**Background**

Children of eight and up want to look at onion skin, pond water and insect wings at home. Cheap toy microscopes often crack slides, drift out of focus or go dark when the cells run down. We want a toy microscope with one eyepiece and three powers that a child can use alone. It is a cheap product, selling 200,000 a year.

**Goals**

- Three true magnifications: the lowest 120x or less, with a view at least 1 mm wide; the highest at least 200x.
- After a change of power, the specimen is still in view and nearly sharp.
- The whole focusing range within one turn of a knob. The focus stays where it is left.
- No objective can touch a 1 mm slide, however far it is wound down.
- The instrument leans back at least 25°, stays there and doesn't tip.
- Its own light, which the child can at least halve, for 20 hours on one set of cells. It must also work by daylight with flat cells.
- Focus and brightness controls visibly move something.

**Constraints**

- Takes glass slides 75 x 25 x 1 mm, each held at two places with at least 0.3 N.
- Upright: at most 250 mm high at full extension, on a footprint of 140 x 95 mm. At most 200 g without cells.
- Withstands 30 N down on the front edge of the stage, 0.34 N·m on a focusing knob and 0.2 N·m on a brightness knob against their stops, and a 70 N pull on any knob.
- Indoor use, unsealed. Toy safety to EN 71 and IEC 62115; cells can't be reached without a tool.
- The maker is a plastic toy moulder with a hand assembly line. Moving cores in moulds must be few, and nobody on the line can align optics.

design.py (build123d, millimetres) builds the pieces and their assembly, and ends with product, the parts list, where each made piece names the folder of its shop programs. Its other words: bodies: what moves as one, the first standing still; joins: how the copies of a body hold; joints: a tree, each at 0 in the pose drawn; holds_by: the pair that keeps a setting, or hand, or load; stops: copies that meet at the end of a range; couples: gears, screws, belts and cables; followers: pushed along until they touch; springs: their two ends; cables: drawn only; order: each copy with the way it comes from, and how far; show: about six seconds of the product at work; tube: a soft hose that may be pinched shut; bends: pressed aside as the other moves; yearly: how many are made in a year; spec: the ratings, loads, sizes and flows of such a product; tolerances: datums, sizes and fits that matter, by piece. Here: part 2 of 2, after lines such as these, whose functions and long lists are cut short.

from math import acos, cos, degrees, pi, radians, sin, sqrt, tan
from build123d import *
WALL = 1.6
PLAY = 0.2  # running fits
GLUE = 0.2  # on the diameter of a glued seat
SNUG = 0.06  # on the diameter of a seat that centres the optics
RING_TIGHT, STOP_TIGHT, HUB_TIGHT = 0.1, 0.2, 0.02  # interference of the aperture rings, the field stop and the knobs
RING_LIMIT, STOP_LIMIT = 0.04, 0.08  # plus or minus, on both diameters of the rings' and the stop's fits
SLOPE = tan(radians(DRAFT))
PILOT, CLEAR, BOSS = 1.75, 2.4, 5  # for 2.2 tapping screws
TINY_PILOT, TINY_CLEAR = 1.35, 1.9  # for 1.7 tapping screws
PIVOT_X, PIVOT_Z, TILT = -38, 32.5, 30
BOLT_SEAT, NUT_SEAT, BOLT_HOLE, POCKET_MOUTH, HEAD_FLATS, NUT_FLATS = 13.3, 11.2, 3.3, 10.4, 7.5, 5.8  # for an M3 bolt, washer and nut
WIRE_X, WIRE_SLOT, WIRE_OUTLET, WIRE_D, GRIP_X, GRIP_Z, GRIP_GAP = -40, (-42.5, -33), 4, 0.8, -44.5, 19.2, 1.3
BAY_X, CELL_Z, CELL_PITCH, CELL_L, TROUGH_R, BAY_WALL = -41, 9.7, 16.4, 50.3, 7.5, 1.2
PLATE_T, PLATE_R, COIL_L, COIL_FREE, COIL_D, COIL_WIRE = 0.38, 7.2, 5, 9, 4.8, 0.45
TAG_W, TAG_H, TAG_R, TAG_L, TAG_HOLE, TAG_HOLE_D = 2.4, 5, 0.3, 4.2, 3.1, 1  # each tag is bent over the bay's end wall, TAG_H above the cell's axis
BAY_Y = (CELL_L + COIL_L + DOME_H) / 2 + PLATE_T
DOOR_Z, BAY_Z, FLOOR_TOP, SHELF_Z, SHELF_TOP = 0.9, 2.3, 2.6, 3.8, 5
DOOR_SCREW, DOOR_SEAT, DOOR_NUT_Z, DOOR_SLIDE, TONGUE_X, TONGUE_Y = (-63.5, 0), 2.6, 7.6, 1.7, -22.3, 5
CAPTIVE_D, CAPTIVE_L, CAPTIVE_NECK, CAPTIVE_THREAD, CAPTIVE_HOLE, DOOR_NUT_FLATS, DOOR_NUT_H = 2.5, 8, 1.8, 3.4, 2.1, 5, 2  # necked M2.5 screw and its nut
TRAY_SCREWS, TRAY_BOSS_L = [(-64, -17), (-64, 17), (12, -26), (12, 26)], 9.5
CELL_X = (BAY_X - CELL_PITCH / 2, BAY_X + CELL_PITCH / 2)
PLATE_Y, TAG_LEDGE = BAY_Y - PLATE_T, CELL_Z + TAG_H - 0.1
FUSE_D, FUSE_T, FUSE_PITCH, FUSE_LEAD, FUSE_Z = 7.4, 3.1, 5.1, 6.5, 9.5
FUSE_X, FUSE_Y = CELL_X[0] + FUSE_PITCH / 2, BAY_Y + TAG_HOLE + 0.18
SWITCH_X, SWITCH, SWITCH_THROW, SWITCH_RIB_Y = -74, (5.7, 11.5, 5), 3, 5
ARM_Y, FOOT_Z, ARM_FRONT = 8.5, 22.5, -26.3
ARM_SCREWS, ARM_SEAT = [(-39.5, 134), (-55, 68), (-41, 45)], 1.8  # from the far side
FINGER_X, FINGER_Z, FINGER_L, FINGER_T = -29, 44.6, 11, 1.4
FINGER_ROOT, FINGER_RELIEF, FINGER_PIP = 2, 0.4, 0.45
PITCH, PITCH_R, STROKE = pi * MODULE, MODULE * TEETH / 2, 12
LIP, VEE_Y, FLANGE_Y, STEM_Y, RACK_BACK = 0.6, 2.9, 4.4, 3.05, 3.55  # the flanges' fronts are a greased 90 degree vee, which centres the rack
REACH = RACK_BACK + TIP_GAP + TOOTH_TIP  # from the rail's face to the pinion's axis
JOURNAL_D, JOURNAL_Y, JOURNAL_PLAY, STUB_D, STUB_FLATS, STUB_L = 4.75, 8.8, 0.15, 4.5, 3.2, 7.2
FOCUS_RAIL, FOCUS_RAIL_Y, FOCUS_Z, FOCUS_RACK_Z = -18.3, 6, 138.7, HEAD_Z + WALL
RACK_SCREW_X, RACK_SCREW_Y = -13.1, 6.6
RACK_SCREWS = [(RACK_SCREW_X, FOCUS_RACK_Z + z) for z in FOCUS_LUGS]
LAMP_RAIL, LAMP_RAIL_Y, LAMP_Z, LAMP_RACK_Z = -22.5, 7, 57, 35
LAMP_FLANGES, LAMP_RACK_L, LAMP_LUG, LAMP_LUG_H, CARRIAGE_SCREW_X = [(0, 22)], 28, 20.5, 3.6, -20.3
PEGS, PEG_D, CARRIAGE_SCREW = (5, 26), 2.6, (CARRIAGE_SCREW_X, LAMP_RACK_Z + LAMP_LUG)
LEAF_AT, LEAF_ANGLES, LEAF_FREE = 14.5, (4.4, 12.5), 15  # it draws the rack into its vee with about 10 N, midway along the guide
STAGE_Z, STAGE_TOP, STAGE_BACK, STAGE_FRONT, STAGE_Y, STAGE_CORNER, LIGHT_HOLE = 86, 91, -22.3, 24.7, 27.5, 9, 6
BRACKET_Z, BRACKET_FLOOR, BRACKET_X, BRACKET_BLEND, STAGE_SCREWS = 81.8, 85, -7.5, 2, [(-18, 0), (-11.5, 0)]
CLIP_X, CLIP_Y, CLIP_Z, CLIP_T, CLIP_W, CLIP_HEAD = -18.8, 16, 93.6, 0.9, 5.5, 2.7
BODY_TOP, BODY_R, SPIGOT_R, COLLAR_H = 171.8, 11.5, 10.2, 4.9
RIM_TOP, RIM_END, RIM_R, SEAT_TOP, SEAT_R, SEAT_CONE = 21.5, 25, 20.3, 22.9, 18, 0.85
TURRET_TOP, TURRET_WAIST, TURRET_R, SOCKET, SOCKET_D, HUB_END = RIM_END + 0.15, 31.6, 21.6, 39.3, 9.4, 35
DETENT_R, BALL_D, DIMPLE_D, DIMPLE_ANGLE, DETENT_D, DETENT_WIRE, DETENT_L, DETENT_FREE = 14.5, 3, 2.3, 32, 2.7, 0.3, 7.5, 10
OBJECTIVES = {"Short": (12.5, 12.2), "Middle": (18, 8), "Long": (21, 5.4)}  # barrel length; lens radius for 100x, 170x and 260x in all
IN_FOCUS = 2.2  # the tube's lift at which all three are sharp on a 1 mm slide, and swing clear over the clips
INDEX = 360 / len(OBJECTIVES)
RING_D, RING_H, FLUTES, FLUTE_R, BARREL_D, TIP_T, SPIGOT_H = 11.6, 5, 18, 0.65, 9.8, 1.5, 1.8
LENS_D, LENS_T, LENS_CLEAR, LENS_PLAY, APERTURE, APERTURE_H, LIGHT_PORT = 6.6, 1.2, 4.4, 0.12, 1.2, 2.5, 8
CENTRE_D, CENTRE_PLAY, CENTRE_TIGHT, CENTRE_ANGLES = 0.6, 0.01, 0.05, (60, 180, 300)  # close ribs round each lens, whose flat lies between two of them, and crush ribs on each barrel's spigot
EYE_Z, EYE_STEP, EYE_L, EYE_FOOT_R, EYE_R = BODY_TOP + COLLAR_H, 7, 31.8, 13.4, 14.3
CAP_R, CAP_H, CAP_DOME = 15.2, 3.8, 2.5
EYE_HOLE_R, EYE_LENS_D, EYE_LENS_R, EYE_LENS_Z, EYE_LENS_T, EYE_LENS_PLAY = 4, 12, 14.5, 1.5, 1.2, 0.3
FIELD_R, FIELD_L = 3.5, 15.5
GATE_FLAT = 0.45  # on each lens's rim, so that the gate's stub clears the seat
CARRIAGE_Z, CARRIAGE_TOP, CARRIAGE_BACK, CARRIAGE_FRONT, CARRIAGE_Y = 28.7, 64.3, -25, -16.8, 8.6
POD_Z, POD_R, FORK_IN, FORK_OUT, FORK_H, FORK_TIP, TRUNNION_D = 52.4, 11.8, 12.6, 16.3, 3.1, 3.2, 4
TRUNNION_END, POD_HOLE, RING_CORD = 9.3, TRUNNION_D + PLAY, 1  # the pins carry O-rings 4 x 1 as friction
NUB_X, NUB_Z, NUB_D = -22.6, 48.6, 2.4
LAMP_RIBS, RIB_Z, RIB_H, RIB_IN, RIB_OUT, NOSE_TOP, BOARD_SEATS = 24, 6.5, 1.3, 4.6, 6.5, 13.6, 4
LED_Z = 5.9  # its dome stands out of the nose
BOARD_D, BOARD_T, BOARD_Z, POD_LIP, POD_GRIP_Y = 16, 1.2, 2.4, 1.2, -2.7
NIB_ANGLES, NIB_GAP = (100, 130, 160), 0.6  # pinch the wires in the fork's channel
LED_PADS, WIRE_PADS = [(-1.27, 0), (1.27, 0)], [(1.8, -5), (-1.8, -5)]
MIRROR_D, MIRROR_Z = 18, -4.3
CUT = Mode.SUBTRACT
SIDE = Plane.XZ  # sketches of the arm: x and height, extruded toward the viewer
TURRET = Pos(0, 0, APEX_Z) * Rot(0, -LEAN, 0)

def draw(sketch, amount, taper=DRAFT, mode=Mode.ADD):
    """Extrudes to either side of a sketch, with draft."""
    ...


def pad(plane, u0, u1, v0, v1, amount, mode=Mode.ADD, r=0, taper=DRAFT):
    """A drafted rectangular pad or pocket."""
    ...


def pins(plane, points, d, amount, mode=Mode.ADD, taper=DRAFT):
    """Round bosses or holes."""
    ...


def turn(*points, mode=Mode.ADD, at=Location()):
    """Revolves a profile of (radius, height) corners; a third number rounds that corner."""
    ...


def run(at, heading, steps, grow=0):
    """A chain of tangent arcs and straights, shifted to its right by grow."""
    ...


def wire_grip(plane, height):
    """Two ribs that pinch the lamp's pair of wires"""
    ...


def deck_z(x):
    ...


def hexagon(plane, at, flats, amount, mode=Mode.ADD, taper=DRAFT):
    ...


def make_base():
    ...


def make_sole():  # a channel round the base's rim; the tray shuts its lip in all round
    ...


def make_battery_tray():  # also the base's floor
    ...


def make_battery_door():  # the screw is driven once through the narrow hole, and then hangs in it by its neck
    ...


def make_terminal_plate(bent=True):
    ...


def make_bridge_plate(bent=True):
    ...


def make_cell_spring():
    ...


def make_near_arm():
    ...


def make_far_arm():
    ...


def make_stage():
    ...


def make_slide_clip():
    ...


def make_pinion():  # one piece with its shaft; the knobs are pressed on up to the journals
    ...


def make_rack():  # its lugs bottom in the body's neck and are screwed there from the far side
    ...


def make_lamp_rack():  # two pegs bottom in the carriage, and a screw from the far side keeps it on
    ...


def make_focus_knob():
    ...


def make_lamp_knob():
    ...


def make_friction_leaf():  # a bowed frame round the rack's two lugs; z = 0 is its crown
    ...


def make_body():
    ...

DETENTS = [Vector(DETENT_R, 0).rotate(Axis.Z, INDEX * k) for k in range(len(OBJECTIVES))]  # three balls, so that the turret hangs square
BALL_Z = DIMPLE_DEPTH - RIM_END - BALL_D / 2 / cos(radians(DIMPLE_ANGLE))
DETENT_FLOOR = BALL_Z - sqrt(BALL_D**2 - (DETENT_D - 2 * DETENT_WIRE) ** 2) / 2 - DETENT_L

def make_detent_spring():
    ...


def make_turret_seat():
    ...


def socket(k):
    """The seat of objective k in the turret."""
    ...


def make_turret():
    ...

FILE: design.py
def objective(length):
    bore, seat = (LENS_D + LENS_PLAY) / 2, TIP_T + LENS_T + APERTURE_H - length
    with BuildPart() as p:
        turn((bore, seat), (bore + 0.1, seat + 0.5), (bore + 0.1 + (SPIGOT_H - seat) * SLOPE, SPIGOT_H), (SOCKET_D / 2 - 0.03, SPIGOT_H), (SOCKET_D / 2, 0), (RING_D / 2, 0), (RING_D / 2 - RING_H * SLOPE, -RING_H, 0.4), (BARREL_D / 2, -RING_H),
             (BARREL_D / 2 - (length - RING_H) * SLOPE, -length, 1), (2, -length), (1.7, 1 - length), (2.6, TIP_T - length), (bore, TIP_T - length))
        with BuildSketch(Plane.XY.offset(-RING_H)) as flutes:
            with PolarLocations(RING_D / 2 + 0.1, FLUTES):
                Circle(FLUTE_R)
        draw(flutes.sketch, RING_H - 0.8, mode=CUT)
        for foot, r, high in ((TIP_T - length, LENS_D / 2 + CENTRE_PLAY + CENTRE_D / 2, LENS_T), (0, (SOCKET_D + SNUG) / 2 + CENTRE_TIGHT - CENTRE_D / 2, SPIGOT_H - 0.3)):
            pins(Plane.XY.offset(foot - 0.2), [Vector(r, 0).rotate(Axis.Z, a) for a in CENTRE_ANGLES], CENTRE_D, high, taper=0)  # ribs that centre lens and barrel
    return p.part


def lens(d, t, clear, radius):
    """Biconvex, with a flat rim to hold it by; z = 0 is the rim's underside."""
    rise = radius - (radius**2 - clear**2 / 4) ** 0.5
    with BuildPart() as p:
        with BuildSketch(SIDE):
            with BuildLine():
                RadiusArc((0, t + rise), (clear / 2, t), radius)
                Polyline((clear / 2, t), (d / 2, t), (d / 2, 0), (clear / 2, 0))
                RadiusArc((clear / 2, 0), (0, -rise), radius)
                Line((0, -rise), (0, t + rise))
            make_face()
        revolve(axis=Axis.Z)
        split(bisect_by=Plane.YZ.offset(d / 2 - GATE_FLAT), keep=Keep.BOTTOM)
    return p.part


def objective_lens(radius):
    return lens(LENS_D, LENS_T, LENS_CLEAR, radius)


def make_short_objective():
    return objective(OBJECTIVES["Short"][0])


def make_middle_objective():
    return objective(OBJECTIVES["Middle"][0])


def make_long_objective():
    return objective(OBJECTIVES["Long"][0])


def make_short_lens():
    return objective_lens(OBJECTIVES["Short"][1])


def make_middle_lens():
    return objective_lens(OBJECTIVES["Middle"][1])


def make_long_lens():
    return objective_lens(OBJECTIVES["Long"][1])


def make_aperture_ring():  # pressed in on the lens's rim, so that no glue comes near it
    r = (LENS_D + LENS_PLAY + RING_TIGHT) / 2
    with BuildPart() as p:
        turn((2.6, 0), (r - 0.2, 0), (r, 0.4), (r, APERTURE_H), (2, APERTURE_H), (APERTURE / 2, 1.6), (APERTURE / 2, 0.8))
    return p.part


def make_collar():
    inner = EYE_FOOT_R - WALL
    with BuildPart() as p:
        turn((SPIGOT_R + GLUE / 2, 0), (EYE_FOOT_R - 0.05, 0, 0.7), (EYE_FOOT_R, COLLAR_H - 0.4), (EYE_FOOT_R - 0.4, COLLAR_H), (inner - GLUE / 2, COLLAR_H),
             (inner - GLUE / 2, COLLAR_H + 3), (SPIGOT_R - 0.03, COLLAR_H + 3))
    return p.part


def make_eyepiece_barrel():
    with BuildPart() as p:
        step, waist = EYE_FOOT_R + EYE_STEP * SLOPE, EYE_R - (EYE_L - EYE_STEP) * SLOPE
        turn((EYE_FOOT_R - WALL, 0), (EYE_FOOT_R, 0), (step, EYE_STEP - 0.3), (waist, EYE_STEP), (EYE_R, EYE_L), (EYE_R - WALL, EYE_L), (waist - WALL, EYE_STEP + 1), (step - WALL, EYE_STEP))
    return p.part


def make_eyepiece_cap():
    plug, seat, lens_top = EYE_R - WALL - GLUE / 2, (EYE_LENS_D + EYE_LENS_PLAY) / 2, EYE_LENS_Z + EYE_LENS_T
    with BuildPart() as p:
        turn((EYE_HOLE_R, CAP_H + CAP_DOME), (8.5, CAP_H + CAP_DOME - 0.3, 20), (CAP_R - 0.05, CAP_H + 0.3, 0.8), (CAP_R, 0), (plug, 0), (plug - 0.04, -2.5), (plug - 1.3, -2.5),
             (plug - 1.4, CAP_H - 0.4), (seat + 1.5, CAP_H + 0.5), (seat + 1.4, -1.5), (seat + 0.2, -1.5), (seat, -1), (seat, EYE_LENS_Z), (seat - 0.02, lens_top), (4.9, lens_top), (EYE_HOLE_R, CAP_H + 1))
    return p.part


def make_eye_lens():
    return lens(EYE_LENS_D, EYE_LENS_T, 9.4, EYE_LENS_R)

def make_field_stop():  # pressed in on the eye lens's rim; its hole lies at the lens's focus
    r = (EYE_LENS_D + EYE_LENS_PLAY + STOP_TIGHT) / 2
    with BuildPart() as p:
        turn((r - 1.2, 0), (r - 0.3, 0), (r, -0.4), (r, -3), (r - 0.3, -FIELD_L), (FIELD_R, -FIELD_L), (FIELD_R, 1 - FIELD_L), (r - 1.5, 1 - FIELD_L))
    return p.part


def fork_outline(plane, inner, outer, tip):
    with BuildSketch(plane) as s:
        with BuildLine():
            for r in (inner, outer):
                run((tip, r), 180, [(tip, 0), (r, 180), (tip, 0)])
            Line((tip, inner), (tip, outer))
            Line((tip, -inner), (tip, -outer))
        make_face()
    return s.sketch


def make_lamp_carriage():
    middle = Plane.XY.offset(POD_Z)
    with BuildPart() as p:
        with BuildSketch(middle) as plan:
            with Locations(((CARRIAGE_BACK + CARRIAGE_FRONT) / 2, 0)):
                Rectangle(CARRIAGE_FRONT - CARRIAGE_BACK, 2 * CARRIAGE_Y)
            fillet(vertices().group_by(Axis.X)[-1], 1.5)
        for end, side in ((CARRIAGE_TOP, 1), (CARRIAGE_Z, -1)):
            draw(plan.sketch, end - POD_Z, 0.55)
            draw(fork_outline(middle, FORK_IN, FORK_OUT, FORK_TIP), side * FORK_H, 1)
            pad(middle, CARRIAGE_FRONT - 1, -FORK_IN - 1, -5.5, 5.5, side * FORK_H + 0.4 * (side + 1), taper=1)
        fillet([e for e in p.edges() if abs(e.center().X - FORK_TIP) < 0.1 and abs(e.center().Z - POD_Z) > FORK_H - 0.1], 1)
        fillet([e for e in p.edges().group_by(Axis.Z)[-1] + p.edges().group_by(Axis.Z)[0] if e.center().X > CARRIAGE_BACK + 1], 0.5)
        for side in (-1, 1):
            pins(SIDE.offset(side * (FORK_IN + 0.5)), [(0, POD_Z)], TRUNNION_D, side * (TRUNNION_END - FORK_IN - 0.5), taper=0)
            pins(SIDE.offset(side * (CARRIAGE_Y - 0.5)), [(NUB_X, NUB_Z)], NUB_D, side * 1.8, taper=0)  # nub above the drag finger
        back = Plane.YZ.offset(CARRIAGE_BACK - 0.1)
        pad(back, -LAMP_RAIL_Y - PLAY, LAMP_RAIL_Y + PLAY, CARRIAGE_Z - 1, CARRIAGE_TOP + 1, LAMP_RAIL + PLAY - CARRIAGE_BACK + 0.1, CUT, taper=0)
        pad(back, -LAMP_RAIL_Y, LAMP_RAIL_Y, CARRIAGE_Z + WALL, CARRIAGE_TOP - WALL, CARRIAGE_FRONT - WALL - CARRIAGE_BACK, CUT)
        floor, depth, sockets = Plane.YZ.offset(CARRIAGE_FRONT - WALL), LAMP_RAIL + PLAY - CARRIAGE_FRONT + WALL, [(0, LAMP_RACK_Z + z) for z in PEGS]
        pins(floor, sockets, BOSS, depth)  # for the rack's pegs and lug
        pins(floor, sockets, PEG_D + PLAY / 2, depth, CUT, 0)
        pad(floor, STEM_Y - 0.08, LAMP_RAIL_Y + 0.5, CARRIAGE_SCREW[1] - 2.2, CARRIAGE_SCREW[1] + 2.2, depth)
        pins(SIDE, [CARRIAGE_SCREW], TINY_CLEAR, -CARRIAGE_Y, CUT, 0)
        under = Plane.XY.offset(POD_Z - FORK_H)  # wire channel, from the carriage round the fork and through the far pin
        draw(fork_outline(under, FORK_IN + 1.05, FORK_OUT - 1.05, 1), FORK_H, mode=CUT)
        nibs = [Vector((FORK_IN + FORK_OUT + side * (NIB_GAP + 1.4)) / 2, 0).rotate(Axis.Z, a) for a in NIB_ANGLES for side in (-1, 1)]
        pins(middle, nibs, 1.4, 0.3 - FORK_H, taper=0)
        pad(under, -0.9, 0.9, 9, FORK_IN + 2, FORK_H, CUT)
        pad(Plane.YZ.offset(CARRIAGE_FRONT - WALL - 0.2), -1.2, 1.2, POD_Z - 2.1, POD_Z - 0.1, 4, CUT, taper=0)
    return p.part


def make_drag_finger():  # its pip presses on the carriage's side; drawn unbent, 0.4 into it
    with BuildPart() as p:
        with BuildSketch():
            Circle(3.4)
            Polygon((0, -3.2), (FINGER_L, -1.3), (FINGER_L, 1.3), (0, 3.2), align=None)
            fillet(vertices().group_by(Axis.X)[-1], 0.6)
            Circle(0.95, mode=CUT)
        extrude(amount=FINGER_T)
        pad(Plane.XY, FINGER_ROOT, FINGER_L + 1, -4, 4, FINGER_RELIEF, CUT, taper=0)
        pins(Plane.XY.offset(FINGER_RELIEF), [(FINGER_L - 1.4, 0)], 2.4, -FINGER_RELIEF - FINGER_PIP, taper=25)
    return p.part

def make_lamp_top():
    with BuildPart() as p:
        turn((POD_R - WALL, 0), (POD_R - 0.3, 0), (POD_R, 0.3), (POD_R - 0.1, 5.4, 3.2), (6.5, 6.8), (5.2, 7), (3.1, NOSE_TOP, 0.4), (2.1, NOSE_TOP), (2.6, 12.5), (2.7, 9.5), (3.4, 5.4), (POD_R - WALL - 0.1, 3.8, 1.4))
        with BuildSketch(Plane.XY.offset(RIB_Z)) as crown:
            with PolarLocations((RIB_IN + RIB_OUT) / 2, LAMP_RIBS):
                Rectangle(RIB_OUT - RIB_IN, 0.8)
        draw(crown.sketch, RIB_H, 3)
        with BuildSketch(Plane.XY.offset(4.9)) as ribs:  # hold the board down
            with PolarLocations(BOARD_D / 2 - 0.5, BOARD_SEATS, 45):
                Rectangle(1.6, 1.4)
        draw(ribs.sketch, BOARD_Z + BOARD_T - 4.9)
        for side in (-1, 1):
            pins(SIDE.offset(side * (POD_R + 1)), [(0, 0)], POD_HOLE, -side * 3.5, CUT, 0)
    return p.part


def make_lamp_bottom():
    lip = POD_R - WALL - GLUE / 2 - 0.03
    with BuildPart() as p:
        turn((0, MIRROR_Z + 1), (MIRROR_D / 2 + GLUE, MIRROR_Z + 1), (MIRROR_D / 2 + GLUE, MIRROR_Z), (POD_R - 0.1, MIRROR_Z, 1.6), (POD_R, -0.3), (POD_R - 0.3, 0),
             (lip, 0), (lip, POD_LIP), (lip - 1, POD_LIP), (lip - 1.05, MIRROR_Z + 2.2), (0, MIRROR_Z + 2.2))
        for k in range(BOARD_SEATS):  # seats for the board
            floor = Plane.XY.offset(MIRROR_Z + 2.2).rotated((0, 0, 45 + 360 / BOARD_SEATS * k))
            pad(floor, BOARD_D / 2 - 1.3, lip - 0.6, -0.7, 0.7, BOARD_Z + 0.8 - MIRROR_Z - 2.2)
        pins(Plane.XY.offset(BOARD_Z), [(0, 0)], BOARD_D + PLAY, 1, CUT, 0)
        wire_grip(Plane((0, POD_GRIP_Y, MIRROR_Z + 2.2)), -MIRROR_Z - 2.2)  # far from the pin, so that the wires have 12 mm to twist in
        for side in (-1, 1):
            pins(SIDE.offset(side * (POD_R + 1)), [(0, 0)], POD_HOLE, -side * 4.6, CUT, 0)
        pad(Plane.XY, -POD_HOLE / 2 - 0.3, POD_HOLE / 2 + 0.3, -POD_R, POD_R, 2, CUT, taper=0)
    return p.part


def make_lamp_board():
    with BuildPart() as p:
        Cylinder(BOARD_D / 2, BOARD_T, align=(Align.CENTER, Align.CENTER, Align.MIN))
        with Locations(*LED_PADS):
            Hole(0.45)
        with Locations(*WIRE_PADS):
            Hole(0.3)
    return p.part


# Bought parts
def screw(d, length, head, high, point):
    with BuildPart() as p:
        turn((0, -length), (0.2 if point > 1 else d / 2 - point, -length), (d / 2, point - length), (d / 2, 0), (head / 2, 0), (head / 2, high, high / 2), (0, high))
        for a in (0, 90):
            pad(Plane.XY.offset(high).rotated((0, 0, a)), -head / 4, head / 4, -head / 14, head / 14, -high / 2, CUT, taper=8)
    return p.part


def washer(bore, d, t):
    with BuildPart() as p:
        turn((bore / 2, 0), (d / 2, 0), (d / 2, t), (bore / 2, t))
    return p.part


def nut(d, flats, high, collar=0):
    with BuildPart() as p:
        hexagon(Plane.XY, (0, 0), flats, high, taper=0)
        if collar:
            turn((0, high), (flats / 2 - 0.15, high), (flats / 2 - 0.15, high + collar, 0.4), (0, high + collar))
        Hole(d / 2)
    return p.part


def make_captive_screw():
    with BuildPart() as p:
        add(screw(CAPTIVE_D, CAPTIVE_L, 5, 2.1, 0.3))
        turn((CAPTIVE_NECK / 2, 0), (CAPTIVE_D, 0), (CAPTIVE_D, CAPTIVE_THREAD - CAPTIVE_L), (CAPTIVE_NECK / 2, CAPTIVE_THREAD - CAPTIVE_L), mode=CUT)
    return p.part


def make_ball():
    with BuildPart() as p:
        Sphere(BALL_D / 2)
    return p.part


def make_o_ring():  # squeezed 20% between fork and lamp; drawn round
    with BuildPart() as p:
        Torus((TRUNNION_D + RING_CORD) / 2, RING_CORD / 2)
    return p.part


def make_cell():
    with BuildPart() as p:
        turn((0, 0), (7.15, 0, 0.4), (7.15, 49.1, 0.4), (2.55, 49.1), (2.55, CELL_L), (0, CELL_L))
    return p.part


def make_led():
    with BuildPart() as p:
        turn((0, 0), (2.9, 0), (2.9, 1), (2.5, 1), (2.5, 8.6, 2.45), (0, 8.6))
        for x, _ in LED_PADS:
            pad(Plane.XY, x - 0.25, x + 0.25, -0.25, 0.25, -4, taper=0)
    return p.part


def make_mirror():
    with BuildPart() as p:
        Cylinder(MIRROR_D / 2, 1, align=(Align.CENTER, Align.CENTER, Align.MIN))
    return p.part


def make_fuse():  # one lead stands in the plus tag; the round leads are drawn square
    with BuildPart() as p:
        pins(SIDE.offset(-FUSE_T / 2), [(0, 0)], FUSE_D, FUSE_T, taper=0)
        for x in (-FUSE_PITCH / 2, FUSE_PITCH / 2):
            pad(Plane.XY, x - 0.25, x + 0.25, -0.25, 0.25, FUSE_LEAD, taper=0)
    return p.part


def make_switch():
    with BuildPart() as p:
        Box(*SWITCH, align=(Align.CENTER, Align.CENTER, Align.MIN))
        pad(Plane.XY, -1.55, 1.55, -1.5 - SWITCH_THROW / 2, 1.5 + SWITCH_THROW / 2, 2, CUT, taper=0)
        for y in (-3, 0, 3):
            pad(Plane.XY.offset(SWITCH[2]), -0.8, 0.8, y - 0.2, y + 0.2, 3, taper=0)
    return p.part


def make_switch_slider():
    with BuildPart() as p:
        pad(Plane.XY.offset(1.95), -1.5, 1.5, -1.5, 1.5, -6.2, taper=0)
    return p.part


def shaft_place(rail, z, rack_z):
    """A pinion in mesh with its rack; its own z points to the viewer."""
    return Pos(rail - REACH, 0, z) * Rot(90, 0, 0) * Rot(0, 0, degrees(-((z - rack_z) % PITCH) / PITCH_R))


FOCUS_SHAFT, LAMP_SHAFT = shaft_place(FOCUS_RAIL, FOCUS_Z, FOCUS_RACK_Z), shaft_place(LAMP_RAIL, LAMP_Z, LAMP_RACK_Z)
SOCKETS = {"Short": TURRET * socket(0), "Middle": TURRET * socket(2), "Long": TURRET * socket(1)}
NEAR, FAR, UNDER = Rot(90, 0, 0), Rot(-90, 0, 0), Rot(180, 0, 0)

if __name__ == "__main__":
    short, long, tiny = screw(2.2, 8, 4.2, 1.83, 1.76), screw(2.2, 9.5, 4.2, 1.83, 1.76), screw(1.7, 6, 3.2, 1.4, 1.36)
    pinion, focus_knob, lamp_knob, finger, clip = make_pinion(), make_focus_knob(), make_lamp_knob(), make_drag_finger(), make_slide_clip()
    terminal, spring, cell, aperture = make_terminal_plate(), make_cell_spring(), make_cell(), make_aperture_ring()
    lens_place = {name: SOCKETS[name] * Pos(0, 0, TIP_T - length) for name, (length, _) in OBJECTIVES.items()}
    ends = [Pos(0, 0, JOURNAL_Y), UNDER * Pos(0, 0, JOURNAL_Y)]
    assembly = Compound(children=[
        Location() * make_base(),  # Base-1
        Location() * make_sole(),  # Sole-1
        Location() * make_battery_tray(),  # Battery tray-1
        Location() * make_battery_door(),  # Battery door-1
        *[Pos(x, y, deck_z(x) - TRAY_BOSS_L - 1.4) * UNDER * short for x, y in TRAY_SCREWS],  # Tray screw
        Pos(*DOOR_SCREW, DOOR_SEAT) * UNDER * make_captive_screw(),  # Door screw-1
        Pos(*DOOR_SCREW, DOOR_NUT_Z) * nut(CAPTIVE_D, DOOR_NUT_FLATS, DOOR_NUT_H),  # Door nut-1
        *[Pos(x, BAY_Y, CELL_Z) * NEAR * terminal for x in CELL_X],  # Terminal plate
        Pos(BAY_X, -BAY_Y, CELL_Z) * Rot(0, 0, 180) * NEAR * make_bridge_plate(),  # Bridge plate-1
        Pos(CELL_X[0], -PLATE_Y, CELL_Z) * FAR * spring,  # Cell spring-1
        Pos(CELL_X[1], PLATE_Y, CELL_Z) * NEAR * spring,  # Cell spring-2
        Pos(CELL_X[0], COIL_L - PLATE_Y, CELL_Z) * FAR * cell,  # Cell-1
        Pos(CELL_X[1], PLATE_Y - COIL_L, CELL_Z) * NEAR * cell,  # Cell-2
        Pos(FUSE_X, FUSE_Y, FUSE_Z) * make_fuse(),  # Fuse-1
        Pos(SWITCH_X, 0, SHELF_TOP) * make_switch(),  # Switch-1
        Pos(SWITCH_X, -SWITCH_THROW / 2, SHELF_TOP) * make_switch_slider(),  # Switch slider-1
        Pos(PIVOT_X, -BOLT_SEAT - 0.5, PIVOT_Z) * NEAR * screw(3, 30, 5.6, 2.4, 0.35),  # Pivot bolt-1
        Pos(PIVOT_X, -BOLT_SEAT, PIVOT_Z) * NEAR * washer(3.2, 7, 0.5),  # Pivot washer-1
        Pos(PIVOT_X, NUT_SEAT, PIVOT_Z) * FAR * nut(3, 5.5, 2.4, 1.6),  # Pivot nut-1
        Location() * make_near_arm(),  # Near arm-1
        Location() * make_far_arm(),  # Far arm-1
        *[Pos(x, ARM_SEAT, z) * FAR * short for x, z in ARM_SCREWS],  # Arm screw
        Location() * make_stage(),  # Stage-1
        *[Pos(x, y, BRACKET_Z) * UNDER * short for x, y in STAGE_SCREWS],  # Stage screw
        *[Pos(CLIP_X, y, CLIP_Z) * clip for y in (-CLIP_Y, CLIP_Y)],  # Slide clip
        *[place * pinion for place in (FOCUS_SHAFT, LAMP_SHAFT)],  # Pinion
        *[FOCUS_SHAFT * end * focus_knob for end in ends],  # Focus knob
        *[LAMP_SHAFT * end * lamp_knob for end in ends],  # Lamp knob
        Pos(FOCUS_RAIL, 0, FOCUS_RACK_Z) * make_rack(),  # Rack-1
        *[Pos(x, RACK_SCREW_Y, z) * FAR * long for x, z in RACK_SCREWS],  # Rack screw
        Pos(LAMP_RAIL, 0, LAMP_RACK_Z) * make_lamp_rack(),  # Lamp rack-1
        Pos(CARRIAGE_SCREW_X, CARRIAGE_Y, CARRIAGE_SCREW[1]) * FAR * screw(1.7, 10, 3.2, 1.4, 1.36),  # Carriage screw-1
        Pos(FOCUS_RAIL, 0, FOCUS_RACK_Z + LEAF_AT) * Rot(0, 90, 0) * make_friction_leaf(),  # Friction leaf-1
        Location() * make_body(),  # Body-1
        TURRET * make_turret_seat(),  # Turret seat-1
        TURRET * make_turret(),  # Turret-1
        *[TURRET * Pos(at.X, at.Y, DETENT_FLOOR) * make_detent_spring() for at in DETENTS],  # Detent spring
        *[TURRET * Pos(at.X, at.Y, BALL_Z) * make_ball() for at in DETENTS],  # Detent ball
        TURRET * Pos(0, 0, -HUB_END) * UNDER * washer(3.2, 7, 0.5),  # Turret washer-1
        TURRET * Pos(0, 0, -HUB_END - 0.5) * UNDER * short,  # Turret screw-1
        SOCKETS["Short"] * make_short_objective(),  # Short objective-1
        SOCKETS["Middle"] * make_middle_objective(),  # Middle objective-1
        SOCKETS["Long"] * make_long_objective(),  # Long objective-1
        lens_place["Short"] * make_short_lens(),  # Short lens-1
        lens_place["Middle"] * make_middle_lens(),  # Middle lens-1
        lens_place["Long"] * make_long_lens(),  # Long lens-1
        *[place * Pos(0, 0, LENS_T) * aperture for place in lens_place.values()],  # Aperture ring
        Pos(0, 0, BODY_TOP) * make_collar(),  # Collar-1
        Pos(0, 0, EYE_Z) * make_eyepiece_barrel(),  # Eyepiece barrel-1
        Pos(0, 0, EYE_Z + EYE_L) * make_eyepiece_cap(),  # Eyepiece cap-1
        Pos(0, 0, EYE_Z + EYE_L + EYE_LENS_Z) * make_eye_lens(),  # Eye lens-1
        Pos(0, 0, EYE_Z + EYE_L + EYE_LENS_Z) * make_field_stop(),  # Field stop-1
        Location() * make_lamp_carriage(),  # Lamp carriage-1
        *[Pos(FINGER_X, y * ARM_Y, FINGER_Z) * side * finger for y, side in ((-1, NEAR), (1, FAR))],  # Drag finger
        *[Pos(FINGER_X, y * (ARM_Y + FINGER_T), FINGER_Z) * side * tiny for y, side in ((-1, NEAR), (1, FAR))],  # Finger screw
        *[Pos(0, y * (POD_R + FORK_IN) / 2, POD_Z) * NEAR * make_o_ring() for y in (-1, 1)],  # Friction ring
        Pos(0, 0, POD_Z) * make_lamp_top(),  # Lamp top-1
        Pos(0, 0, POD_Z) * make_lamp_bottom(),  # Lamp bottom-1
        Pos(0, 0, POD_Z + BOARD_Z) * make_lamp_board(),  # Lamp board-1
        Pos(0, 0, POD_Z + LED_Z) * make_led(),  # LED-1
        Pos(0, 0, POD_Z + MIRROR_Z) * make_mirror(),  # Mirror-1
    ])

ORANGE, GREY, BLACK, POM = "#ff8a00 plastic", "#98a4ae plastic", "black plastic", "acetal (POM)"

STOCK = [
    ("ABS", ORANGE, ["Base", "Near arm", "Far arm", "Turret", "Collar"]),
    ("ABS", GREY, ["Focus knob", "Lamp knob", "Eyepiece barrel", "Eyepiece cap", "Lamp carriage", "Lamp top", "Lamp bottom"]),
    ("ABS", BLACK, ["Battery tray", "Battery door", "Stage", "Body", "Turret seat", "Short objective", "Middle objective", "Long objective", "Aperture ring", "Field stop"]),
    ("TPE", BLACK, ["Sole"]),
    (POM, BLACK, ["Slide clip", "Rack", "Lamp rack"]),
    ("PA6-GF30", BLACK, ["Pinion"]),  # acetal teeth would yield when a knob is forced against its stop
    (POM, GREY, ["Drag finger"]),
    ("acrylic", "clear", ["Short lens", "Middle lens", "Long lens", "Eye lens"]),
    ("steel DC01", "nickel", ["Terminal plate", "Bridge plate"]),
    ("spring steel", "nickel", ["Cell spring"]),
    ("stainless spring steel 301", "stainless steel", ["Friction leaf"]),
    ("stainless steel 304", "stainless steel", ["Detent spring"]),
    ("FR4", "green plastic", ["Lamp board"]),
]
pieces = {name: {"folder": name.lower().replace(" ", "_"), "material": material, "finish": finish} for material, finish, names in STOCK for name in names}
for name in ("Slide clip", "Drag finger", "Friction leaf"):
    pieces[name]["flexible"] = True
for name in ("Terminal plate", "Bridge plate"):
    pieces[name]["set"] = True
pieces |= {name: {"bought": "TAPPING 2.2x8"} for name in ("Tray screw", "Stage screw", "Arm screw", "Turret screw")}
pieces |= {name: {"bought": "slide switch 1P2T 0.3 A", "finish": finish, "material": material, "grams": grams}
           for name, finish, material, grams in (("Switch", "nickel", "steel DC01", 0.7), ("Switch slider", BLACK, "PA6", 0.1))}
pieces |= {
    "Rack screw": {"bought": "TAPPING 2.2x9.5"},
    "Carriage screw": {"bought": "TAPPING 1.7x10"},
    "Door screw": {"bought": "captive pan head screw M2.5 x 8, necked", "finish": "zinc steel", "material": "cold-heading steel C10C", "grams": 0.5,
                   "threads": [{"male": True, "d": CAPTIVE_D, "pitch": 0.45, "from": [0, 0, CAPTIVE_THREAD - CAPTIVE_L], "to": [0, 0, -CAPTIVE_L]}]},
    "Door nut": {"bought": "ISO4032 M2.5"},
    "Finger screw": {"bought": "TAPPING 1.7x6"},
    "Pivot bolt": {"bought": "ISO7045 M3x30"},
    "Pivot nut": {"bought": "ISO10511 M3"},
    "Pivot washer": {"bought": "ISO7089 M3"},
    "Friction ring": {"bought": "ORING 4x1"},
    "Turret washer": {"bought": "ISO7089 M3"},
    "Cell": {"bought": "CELL AA"},
    "Fuse": {"bought": "resettable PTC fuse 0.1 A 60 V, radial", "finish": "yellow plastic", "material": "PA6", "grams": 0.3},
    "Detent ball": {"bought": "BALL 3"},
    "LED": {"bought": "LED 5", "finish": "clear"},
    "Mirror": {"bought": "glass mirror 18 x 1", "finish": "chrome", "material": "glass", "grams": 0.6},
}


def copies(name, count):
    return [f"{name}-{k + 1}" for k in range(count)]


def axis_of(place):
    return list(place.z_axis.direction)


def put(names, way=None, travel=30):
    return {"put": names.split(", ") if isinstance(names, str) else names, **({"from": way, "travel": travel} if way else {})}


def limits(z, d, limit):
    return {"features": [{"at": [0, 0, z], "d": d, "size": [-limit, limit]}]}


def wire(colour, *stations):
    return {"d": WIRE_D, "finish": f"{colour} plastic", "through": [[body, list(at), list(way)] for body, at, way in stations]}


def lamp_wire(colour, start, pad_at, s):
    """From the grip in the base up through the arm's foot, in a slack loop, under the rack, round the fork and through its far pin; s keeps the pair apart."""
    duct, z, lane = (FORK_IN + FORK_OUT) / 2, POD_Z - 1.2 + s, 3.8 + 1.2 * (s > 0)
    return wire(colour, *start, ("base", (GRIP_X, 0.7 * s, GRIP_Z), RIGHT), ("base", (WIRE_X, s, 20), (1, 0, 2)), ("arm", (WIRE_X, s, FOOT_Z + 2.5), UP), ("arm", (-35, s, 26.3), RIGHT),
                ("arm", (-32.5, s, 33), UP), ("arm", (-34, s, 39), UP), ("arm", (-32, s, 43), RIGHT), ("arm", (-30, s, 38), DOWN),
                ("carriage", (LAMP_RAIL - 4.5, s, LAMP_RACK_Z - 1.2), RIGHT), ("carriage", (LAMP_RAIL, s, LAMP_RACK_Z - 1.2), RIGHT), ("carriage", (-20.3, lane, 39), UP), ("carriage", (-20.3, lane, 48), UP),
                ("carriage", (CARRIAGE_FRONT - 1, 0, z), RIGHT), ("carriage", (-duct * cos(0.2), duct * sin(0.2), z), (sin(0.2), cos(0.2), 0)),
                ("carriage", (-duct * cos(pi / 4), duct * sin(pi / 4), z), (1, 1, 0)), ("carriage", (-2, duct - 0.2, z), RIGHT), ("carriage", (-0.8 * s, POD_R, POD_Z - 0.8), TOWARD),
                ("lamp", (-0.7 * s, POD_GRIP_Y, POD_Z - 1), TOWARD), ("lamp", (*pad_at, POD_Z + BOARD_Z), UP))


UP, DOWN, RIGHT, LEFT, TOWARD, AWAY = [0, 0, 1], [0, 0, -1], [1, 0, 0], [-1, 0, 0], [0, -1, 0], [0, 1, 0]
TURRET_UP, TURRET_DOWN = axis_of(TURRET), axis_of(TURRET * UNDER)
FEED = radians(PITCH_R)  # mm of rack for a degree of the knob
MINUS_TAG = (CELL_X[1], BAY_Y + TAG_HOLE, CELL_Z + TAG_H + PLATE_T / 2)
SWITCH_PIN_Z = SHELF_TOP + SWITCH[2] + 2.5
FLIP = [-61, 241]

BALLS = {k + 1: [list((TURRET * Pos(at.X, at.Y, z)).position) for z in (DETENT_FLOOR, DETENT_FLOOR + DETENT_L)] for k, at in enumerate(DETENTS)}  # their springs' ends

product = {
    "name": "Children's microscope",
    "yearly": 200000,
    "pieces": pieces,
    "bodies": {
        "base": ["Base-1"],
        "slider": ["Switch slider-1"],
        "arm": ["Near arm-1", "Far arm-1", "Stage-1", *copies("Arm screw", 3), *copies("Stage screw", 2), *copies("Slide clip", 2), *copies("Drag finger", 2), *copies("Finger screw", 2)],
        "focus knobs": ["Pinion-1", *copies("Focus knob", 2)],
        "lamp knobs": ["Pinion-2", *copies("Lamp knob", 2)],
        "tube": ["Body-1", "Rack-1", *copies("Rack screw", 2), "Friction leaf-1", "Turret seat-1", "Turret washer-1", "Turret screw-1", "Collar-1", "Eyepiece barrel-1", "Eyepiece cap-1", "Eye lens-1", "Field stop-1"],
        "turret": ["Turret-1", *[f"{name} {part}-1" for name in OBJECTIVES for part in ("objective", "lens")], *copies("Aperture ring", 3), *copies("Detent spring", 3)],
        **{f"ball {k}": [f"Detent ball-{k}"] for k in BALLS},
        "carriage": ["Lamp carriage-1", "Lamp rack-1", "Carriage screw-1", *copies("Friction ring", 2)],
        "lamp": ["Lamp top-1", "Lamp bottom-1", "Lamp board-1", "LED-1", "Mirror-1"],
    },
    "joins": [
        *[[plate, "Battery tray-1", "stake"] for plate in ["Bridge plate-1", *copies("Terminal plate", 2)]],
        ["Cell spring-1", "Bridge plate-1", "solder"], ["Cell spring-2", "Terminal plate-2", "solder"], ["Fuse-1", "Terminal plate-1", "solder"],
        *[[clip, "Stage-1", "snap"] for clip in copies("Slide clip", 2)],
        *[[hub, "Pinion-1", "press"] for hub in copies("Focus knob", 2)],
        *[[hub, "Pinion-2", "press"] for hub in copies("Lamp knob", 2)],
        ["Turret seat-1", "Body-1", "glue"],
        *[[f"{name} objective-1", "Turret-1", "press"] for name in OBJECTIVES],  # and glued
        *[[ring, f"{name} objective-1", "press"] for ring, name in zip(copies("Aperture ring", 3), OBJECTIVES)],
        ["Collar-1", "Body-1", "glue"], ["Eyepiece barrel-1", "Collar-1", "glue"], ["Eyepiece cap-1", "Eyepiece barrel-1", "glue"], ["Field stop-1", "Eyepiece cap-1", "press"],
        ["Lamp top-1", "Lamp bottom-1", "glue"], ["Mirror-1", "Lamp bottom-1", "glue"], ["LED-1", "Lamp board-1", "solder"],
    ],
    "joints": [  # the leaf bears on both arm halves, and both drag fingers on the carriage; one of each pair is named
        {"name": "switch", "type": "slide", "on": "base", "moves": "slider", "at": [SWITCH_X, 0, SHELF_TOP], "axis": AWAY, "range": [0, SWITCH_THROW]},
        {"name": "tilt", "type": "hinge", "on": "base", "moves": "arm", "at": [PIVOT_X, 0, PIVOT_Z], "axis": TOWARD, "range": [0, TILT],
         "holds_by": ["Base-1", "Near arm-1"]},  # the bolt squeezes both lugs onto both arm halves
        {"name": "focus knob", "type": "hinge", "on": "arm", "moves": "focus knobs", "at": list(FOCUS_SHAFT.position), "axis": TOWARD, "range": [0, STROKE / FEED],
         "holds_by": ["Friction leaf-1", "Near arm-1"]},
        {"name": "focus", "type": "slide", "on": "arm", "moves": "tube", "at": [FOCUS_RAIL, 0, FOCUS_Z], "axis": UP, "range": [0, STROKE], "holds_by": ["Friction leaf-1", "Near arm-1"]},
        {"name": "turret", "type": "hinge", "on": "tube", "moves": "turret", "at": list((TURRET * Pos(0, 0, -RIM_END)).position), "axis": TURRET_UP,
         "holds_by": ["Detent ball-1", "Turret seat-1"]},  # all three balls click in together
        *[{"name": f"detent {k}", "type": "slide", "on": "turret", "moves": f"ball {k}", "at": top, "axis": TURRET_DOWN, "range": [0, 0.5]} for k, (_, top) in BALLS.items()],
        {"name": "lamp knob", "type": "hinge", "on": "arm", "moves": "lamp knobs", "at": list(LAMP_SHAFT.position), "axis": TOWARD, "range": [0, STROKE / FEED],
         "holds_by": ["Drag finger-1", "Lamp carriage-1"]},
        {"name": "lamp lift", "type": "slide", "on": "arm", "moves": "carriage", "at": [LAMP_RAIL, 0, LAMP_Z], "axis": UP, "range": [0, STROKE], "holds_by": ["Drag finger-1", "Lamp carriage-1"]},
        {"name": "lamp flip", "type": "hinge", "on": "carriage", "moves": "lamp", "at": [0, 0, POD_Z], "axis": AWAY, "range": FLIP,
         "holds_by": ["Friction ring-1", "Lamp top-1"]},  # both rings rub on both shells
    ],
    "stops": [  # the far arm half shares each stop of the near one
        *[{"joint": "tilt", "at": end, "between": ["Near arm-1", "Base-1"]} for end in (0, TILT)],
        *[{"joint": "focus", "at": end, "between": ["Rack-1", "Near arm-1"]} for end in (0, STROKE)],
        *[{"joint": "lamp lift", "at": end, "between": ["Lamp rack-1", "Near arm-1"]} for end in (0, STROKE)],
        *[{"joint": "lamp flip", "at": end, "between": ["Lamp top-1", "Lamp carriage-1"]} for end in FLIP],
        *[{"joint": "switch", "at": end, "between": ["Switch slider-1", "Switch-1"]} for end in (0, SWITCH_THROW)],
    ],
    "couples": [
        {"follows": "focus", "drive": "focus knob", "ratio": FEED, "between": ["Rack-1", "Pinion-1"]},
        {"follows": "lamp lift", "drive": "lamp knob", "ratio": FEED, "between": ["Lamp rack-1", "Pinion-2"]},
    ],
    "followers": [{"joint": f"detent {k}", "between": [f"Detent ball-{k}", "Turret seat-1"], "toward": -1} for k in BALLS],
    "bends": [[finger, "Lamp carriage-1"] for finger in copies("Drag finger", 2)],
    "springs": [
        *[{"copy": f"Cell spring-{k + 1}", "from": ["base", [x, s * PLATE_Y, CELL_Z]], "to": ["base", [x, s * (PLATE_Y - COIL_L), CELL_Z]]} for k, (x, s) in enumerate(zip(CELL_X, (-1, 1)))],
        *[{"copy": f"Detent spring-{k}", "from": ["turret", foot], "to": [f"ball {k}", top]} for k, (foot, top) in BALLS.items()],
    ],
    "cables": [  # soldered at both ends: fuse to switch, switch to board, board to the minus tag
        wire("red", ("base", (FUSE_X + FUSE_PITCH / 2, FUSE_Y, FUSE_Z + FUSE_LEAD), (-1, 0, 1)), ("base", (CELL_X[0], 30.6, 17.2), LEFT), ("base", (-59, 29.5, 16), (-2, -1, 0)), ("base", (-69, 17, 15), (-1, -2, 0)), ("base", (SWITCH_X, 3, SWITCH_PIN_Z), (-1, -1, -1))),
        lamp_wire("red", [("base", (SWITCH_X, 0, SWITCH_PIN_Z), (1, 0, 1)), ("base", (-56, -0.5, GRIP_Z), RIGHT)], WIRE_PADS[0], -0.5),
        lamp_wire("black", [("base", MINUS_TAG, UP), ("base", (BAY_X, 29, 17), (-1, -2, 0)), ("base", (BAY_X, 18, 17.5), TOWARD), ("base", (GRIP_X - 4, 4, GRIP_Z), TOWARD)], WIRE_PADS[1], 0.5),
    ],
    "order": [  # the wires go in before the lamp and the arm are closed, and are soldered to the tray last
        *[{"group": name, "steps": [put(f"{name} objective-1"), put(f"{name} lens-1", axis_of(SOCKETS[name])), put(ring, axis_of(SOCKETS[name]))]}
          for name, ring in zip(OBJECTIVES, copies("Aperture ring", 3))],
        {"group": "turret", "steps": [put("Turret-1"), *[put(f"@{name}", axis_of(SOCKETS[name] * UNDER), 10) for name in OBJECTIVES],
                                      put(copies("Detent spring", 3), TURRET_UP), put(copies("Detent ball", 3), TURRET_UP),
                                      put("Turret seat-1", TURRET_UP, 15), put("Turret washer-1", TURRET_DOWN), put("Turret screw-1", TURRET_DOWN)]},
        {"group": "eyepiece", "steps": [put("Eyepiece cap-1"), put("Eye lens-1", DOWN), put("Field stop-1", DOWN), put("Eyepiece barrel-1", DOWN)]},
        {"group": "tube", "steps": [put("Body-1"), put("@turret", TURRET_DOWN, 10), put("Collar-1", UP), put("@eyepiece", UP)]},
        {"group": "lamp", "steps": [put("Lamp board-1"), put("LED-1", UP)]},
        {"group": "carriage", "steps": [put("Lamp carriage-1"), {"put": ["Friction ring-1"], "path": [[0, 8, 0], [0, 0, 20]]}, {"put": ["Friction ring-2"], "path": [[0, -8, 0], [0, 0, 20]]},
                                        put("Lamp bottom-1", DOWN), put("Mirror-1", DOWN), put("@lamp", UP), put("Lamp top-1", UP)]},
        {"group": "stage", "steps": [put("Stage-1"), put(copies("Slide clip", 2), UP)]},
        {"group": "arm", "steps": [
            put("Near arm-1"), put("Rack-1, Lamp rack-1", AWAY), put(copies("Pinion", 2), AWAY), put("Far arm-1", AWAY), put(copies("Arm screw", 3), AWAY),
            put("@stage", UP, 10), put(copies("Stage screw", 2), DOWN, 12), put("Friction leaf-1", RIGHT), put("@tube", RIGHT, 60), put(copies("Rack screw", 2), AWAY),
            put("@carriage", RIGHT), put("Carriage screw-1", AWAY),
            put("Drag finger-1", TOWARD), put("Finger screw-1", TOWARD), put("Drag finger-2", AWAY), put("Finger screw-2", AWAY),
            put("Focus knob-1, Lamp knob-1", TOWARD), put("Focus knob-2, Lamp knob-2", AWAY)]},
        {"group": "bridge", "steps": [put("Bridge plate-1"), put("Cell spring-1", AWAY)]},
        {"group": "minus", "steps": [put("Terminal plate-2"), put("Cell spring-2", TOWARD)]},
        {"group": "tray", "steps": [put("Battery tray-1"), put("@bridge", DOWN), put("@minus", DOWN), put("Terminal plate-1", DOWN),
                                    {"put": ["Fuse-1"], "path": [[0, 0, -1.6], [0, 15, 0]]}, put("Switch-1, Switch slider-1", UP), put("Door nut-1", UP), put("Sole-1", UP)]},
        put("Base-1"), put("@arm", UP), put("Pivot washer-1", TOWARD), put("Pivot nut-1", AWAY), put("Pivot bolt-1", TOWARD, 40),
        put("@tray", DOWN), put(copies("Tray screw", 4), DOWN), put(copies("Cell", 2), DOWN),
        {"put": ["Battery door-1"], "path": [[-1.5, 0, 0], [0, 0, -15]]}, put("Door screw-1", DOWN),
    ],
    "show": [
        {"move": {"switch": SWITCH_THROW}, "seconds": 0.3},
        {"light": True, "seconds": 0.4},
        {"move": {"focus knob": 9 / FEED, "lamp knob": 10 / FEED}, "seconds": 1.4},
        {"move": {"focus knob": IN_FOCUS / FEED}, "seconds": 1.4},
        {"move": {"turret": INDEX}, "seconds": 1.2},
        {"move": {"tilt": TILT}, "seconds": 1.3},
    ],
    "tolerances": {  # the press fits that hold the lenses
        "Aperture ring": limits(APERTURE_H / 2, LENS_D + LENS_PLAY + RING_TIGHT, RING_LIMIT),
        **{f"{name} objective": limits(TIP_T + LENS_T - length, LENS_D + LENS_PLAY, RING_LIMIT) for name, (length, _) in OBJECTIVES.items()},
        "Field stop": limits(-EYE_LENS_Z, EYE_LENS_D + EYE_LENS_PLAY + STOP_TIGHT, STOP_LIMIT),
        "Eyepiece cap": limits(0, EYE_LENS_D + EYE_LENS_PLAY, STOP_LIMIT),
    },
    "spec": {
        "size": [122, 82, 215], "volts": 3, "watts": 0.04,
        "loads": [{"joint": "focus knob", "newton_metres": 0.34}, {"joint": "lamp knob", "newton_metres": 0.2},  # a child's fingers against the stops
                  {"on": "Stage-1", "newtons": 30, "way": DOWN, "at": [STAGE_FRONT - 2, 0, STAGE_TOP]}],
        "work": [{"drive": "focus knob", "by": "finger", "out": "focus", "travel": STROKE}, {"drive": "lamp knob", "by": "finger", "out": "lamp lift", "travel": STROKE}],
    },
}
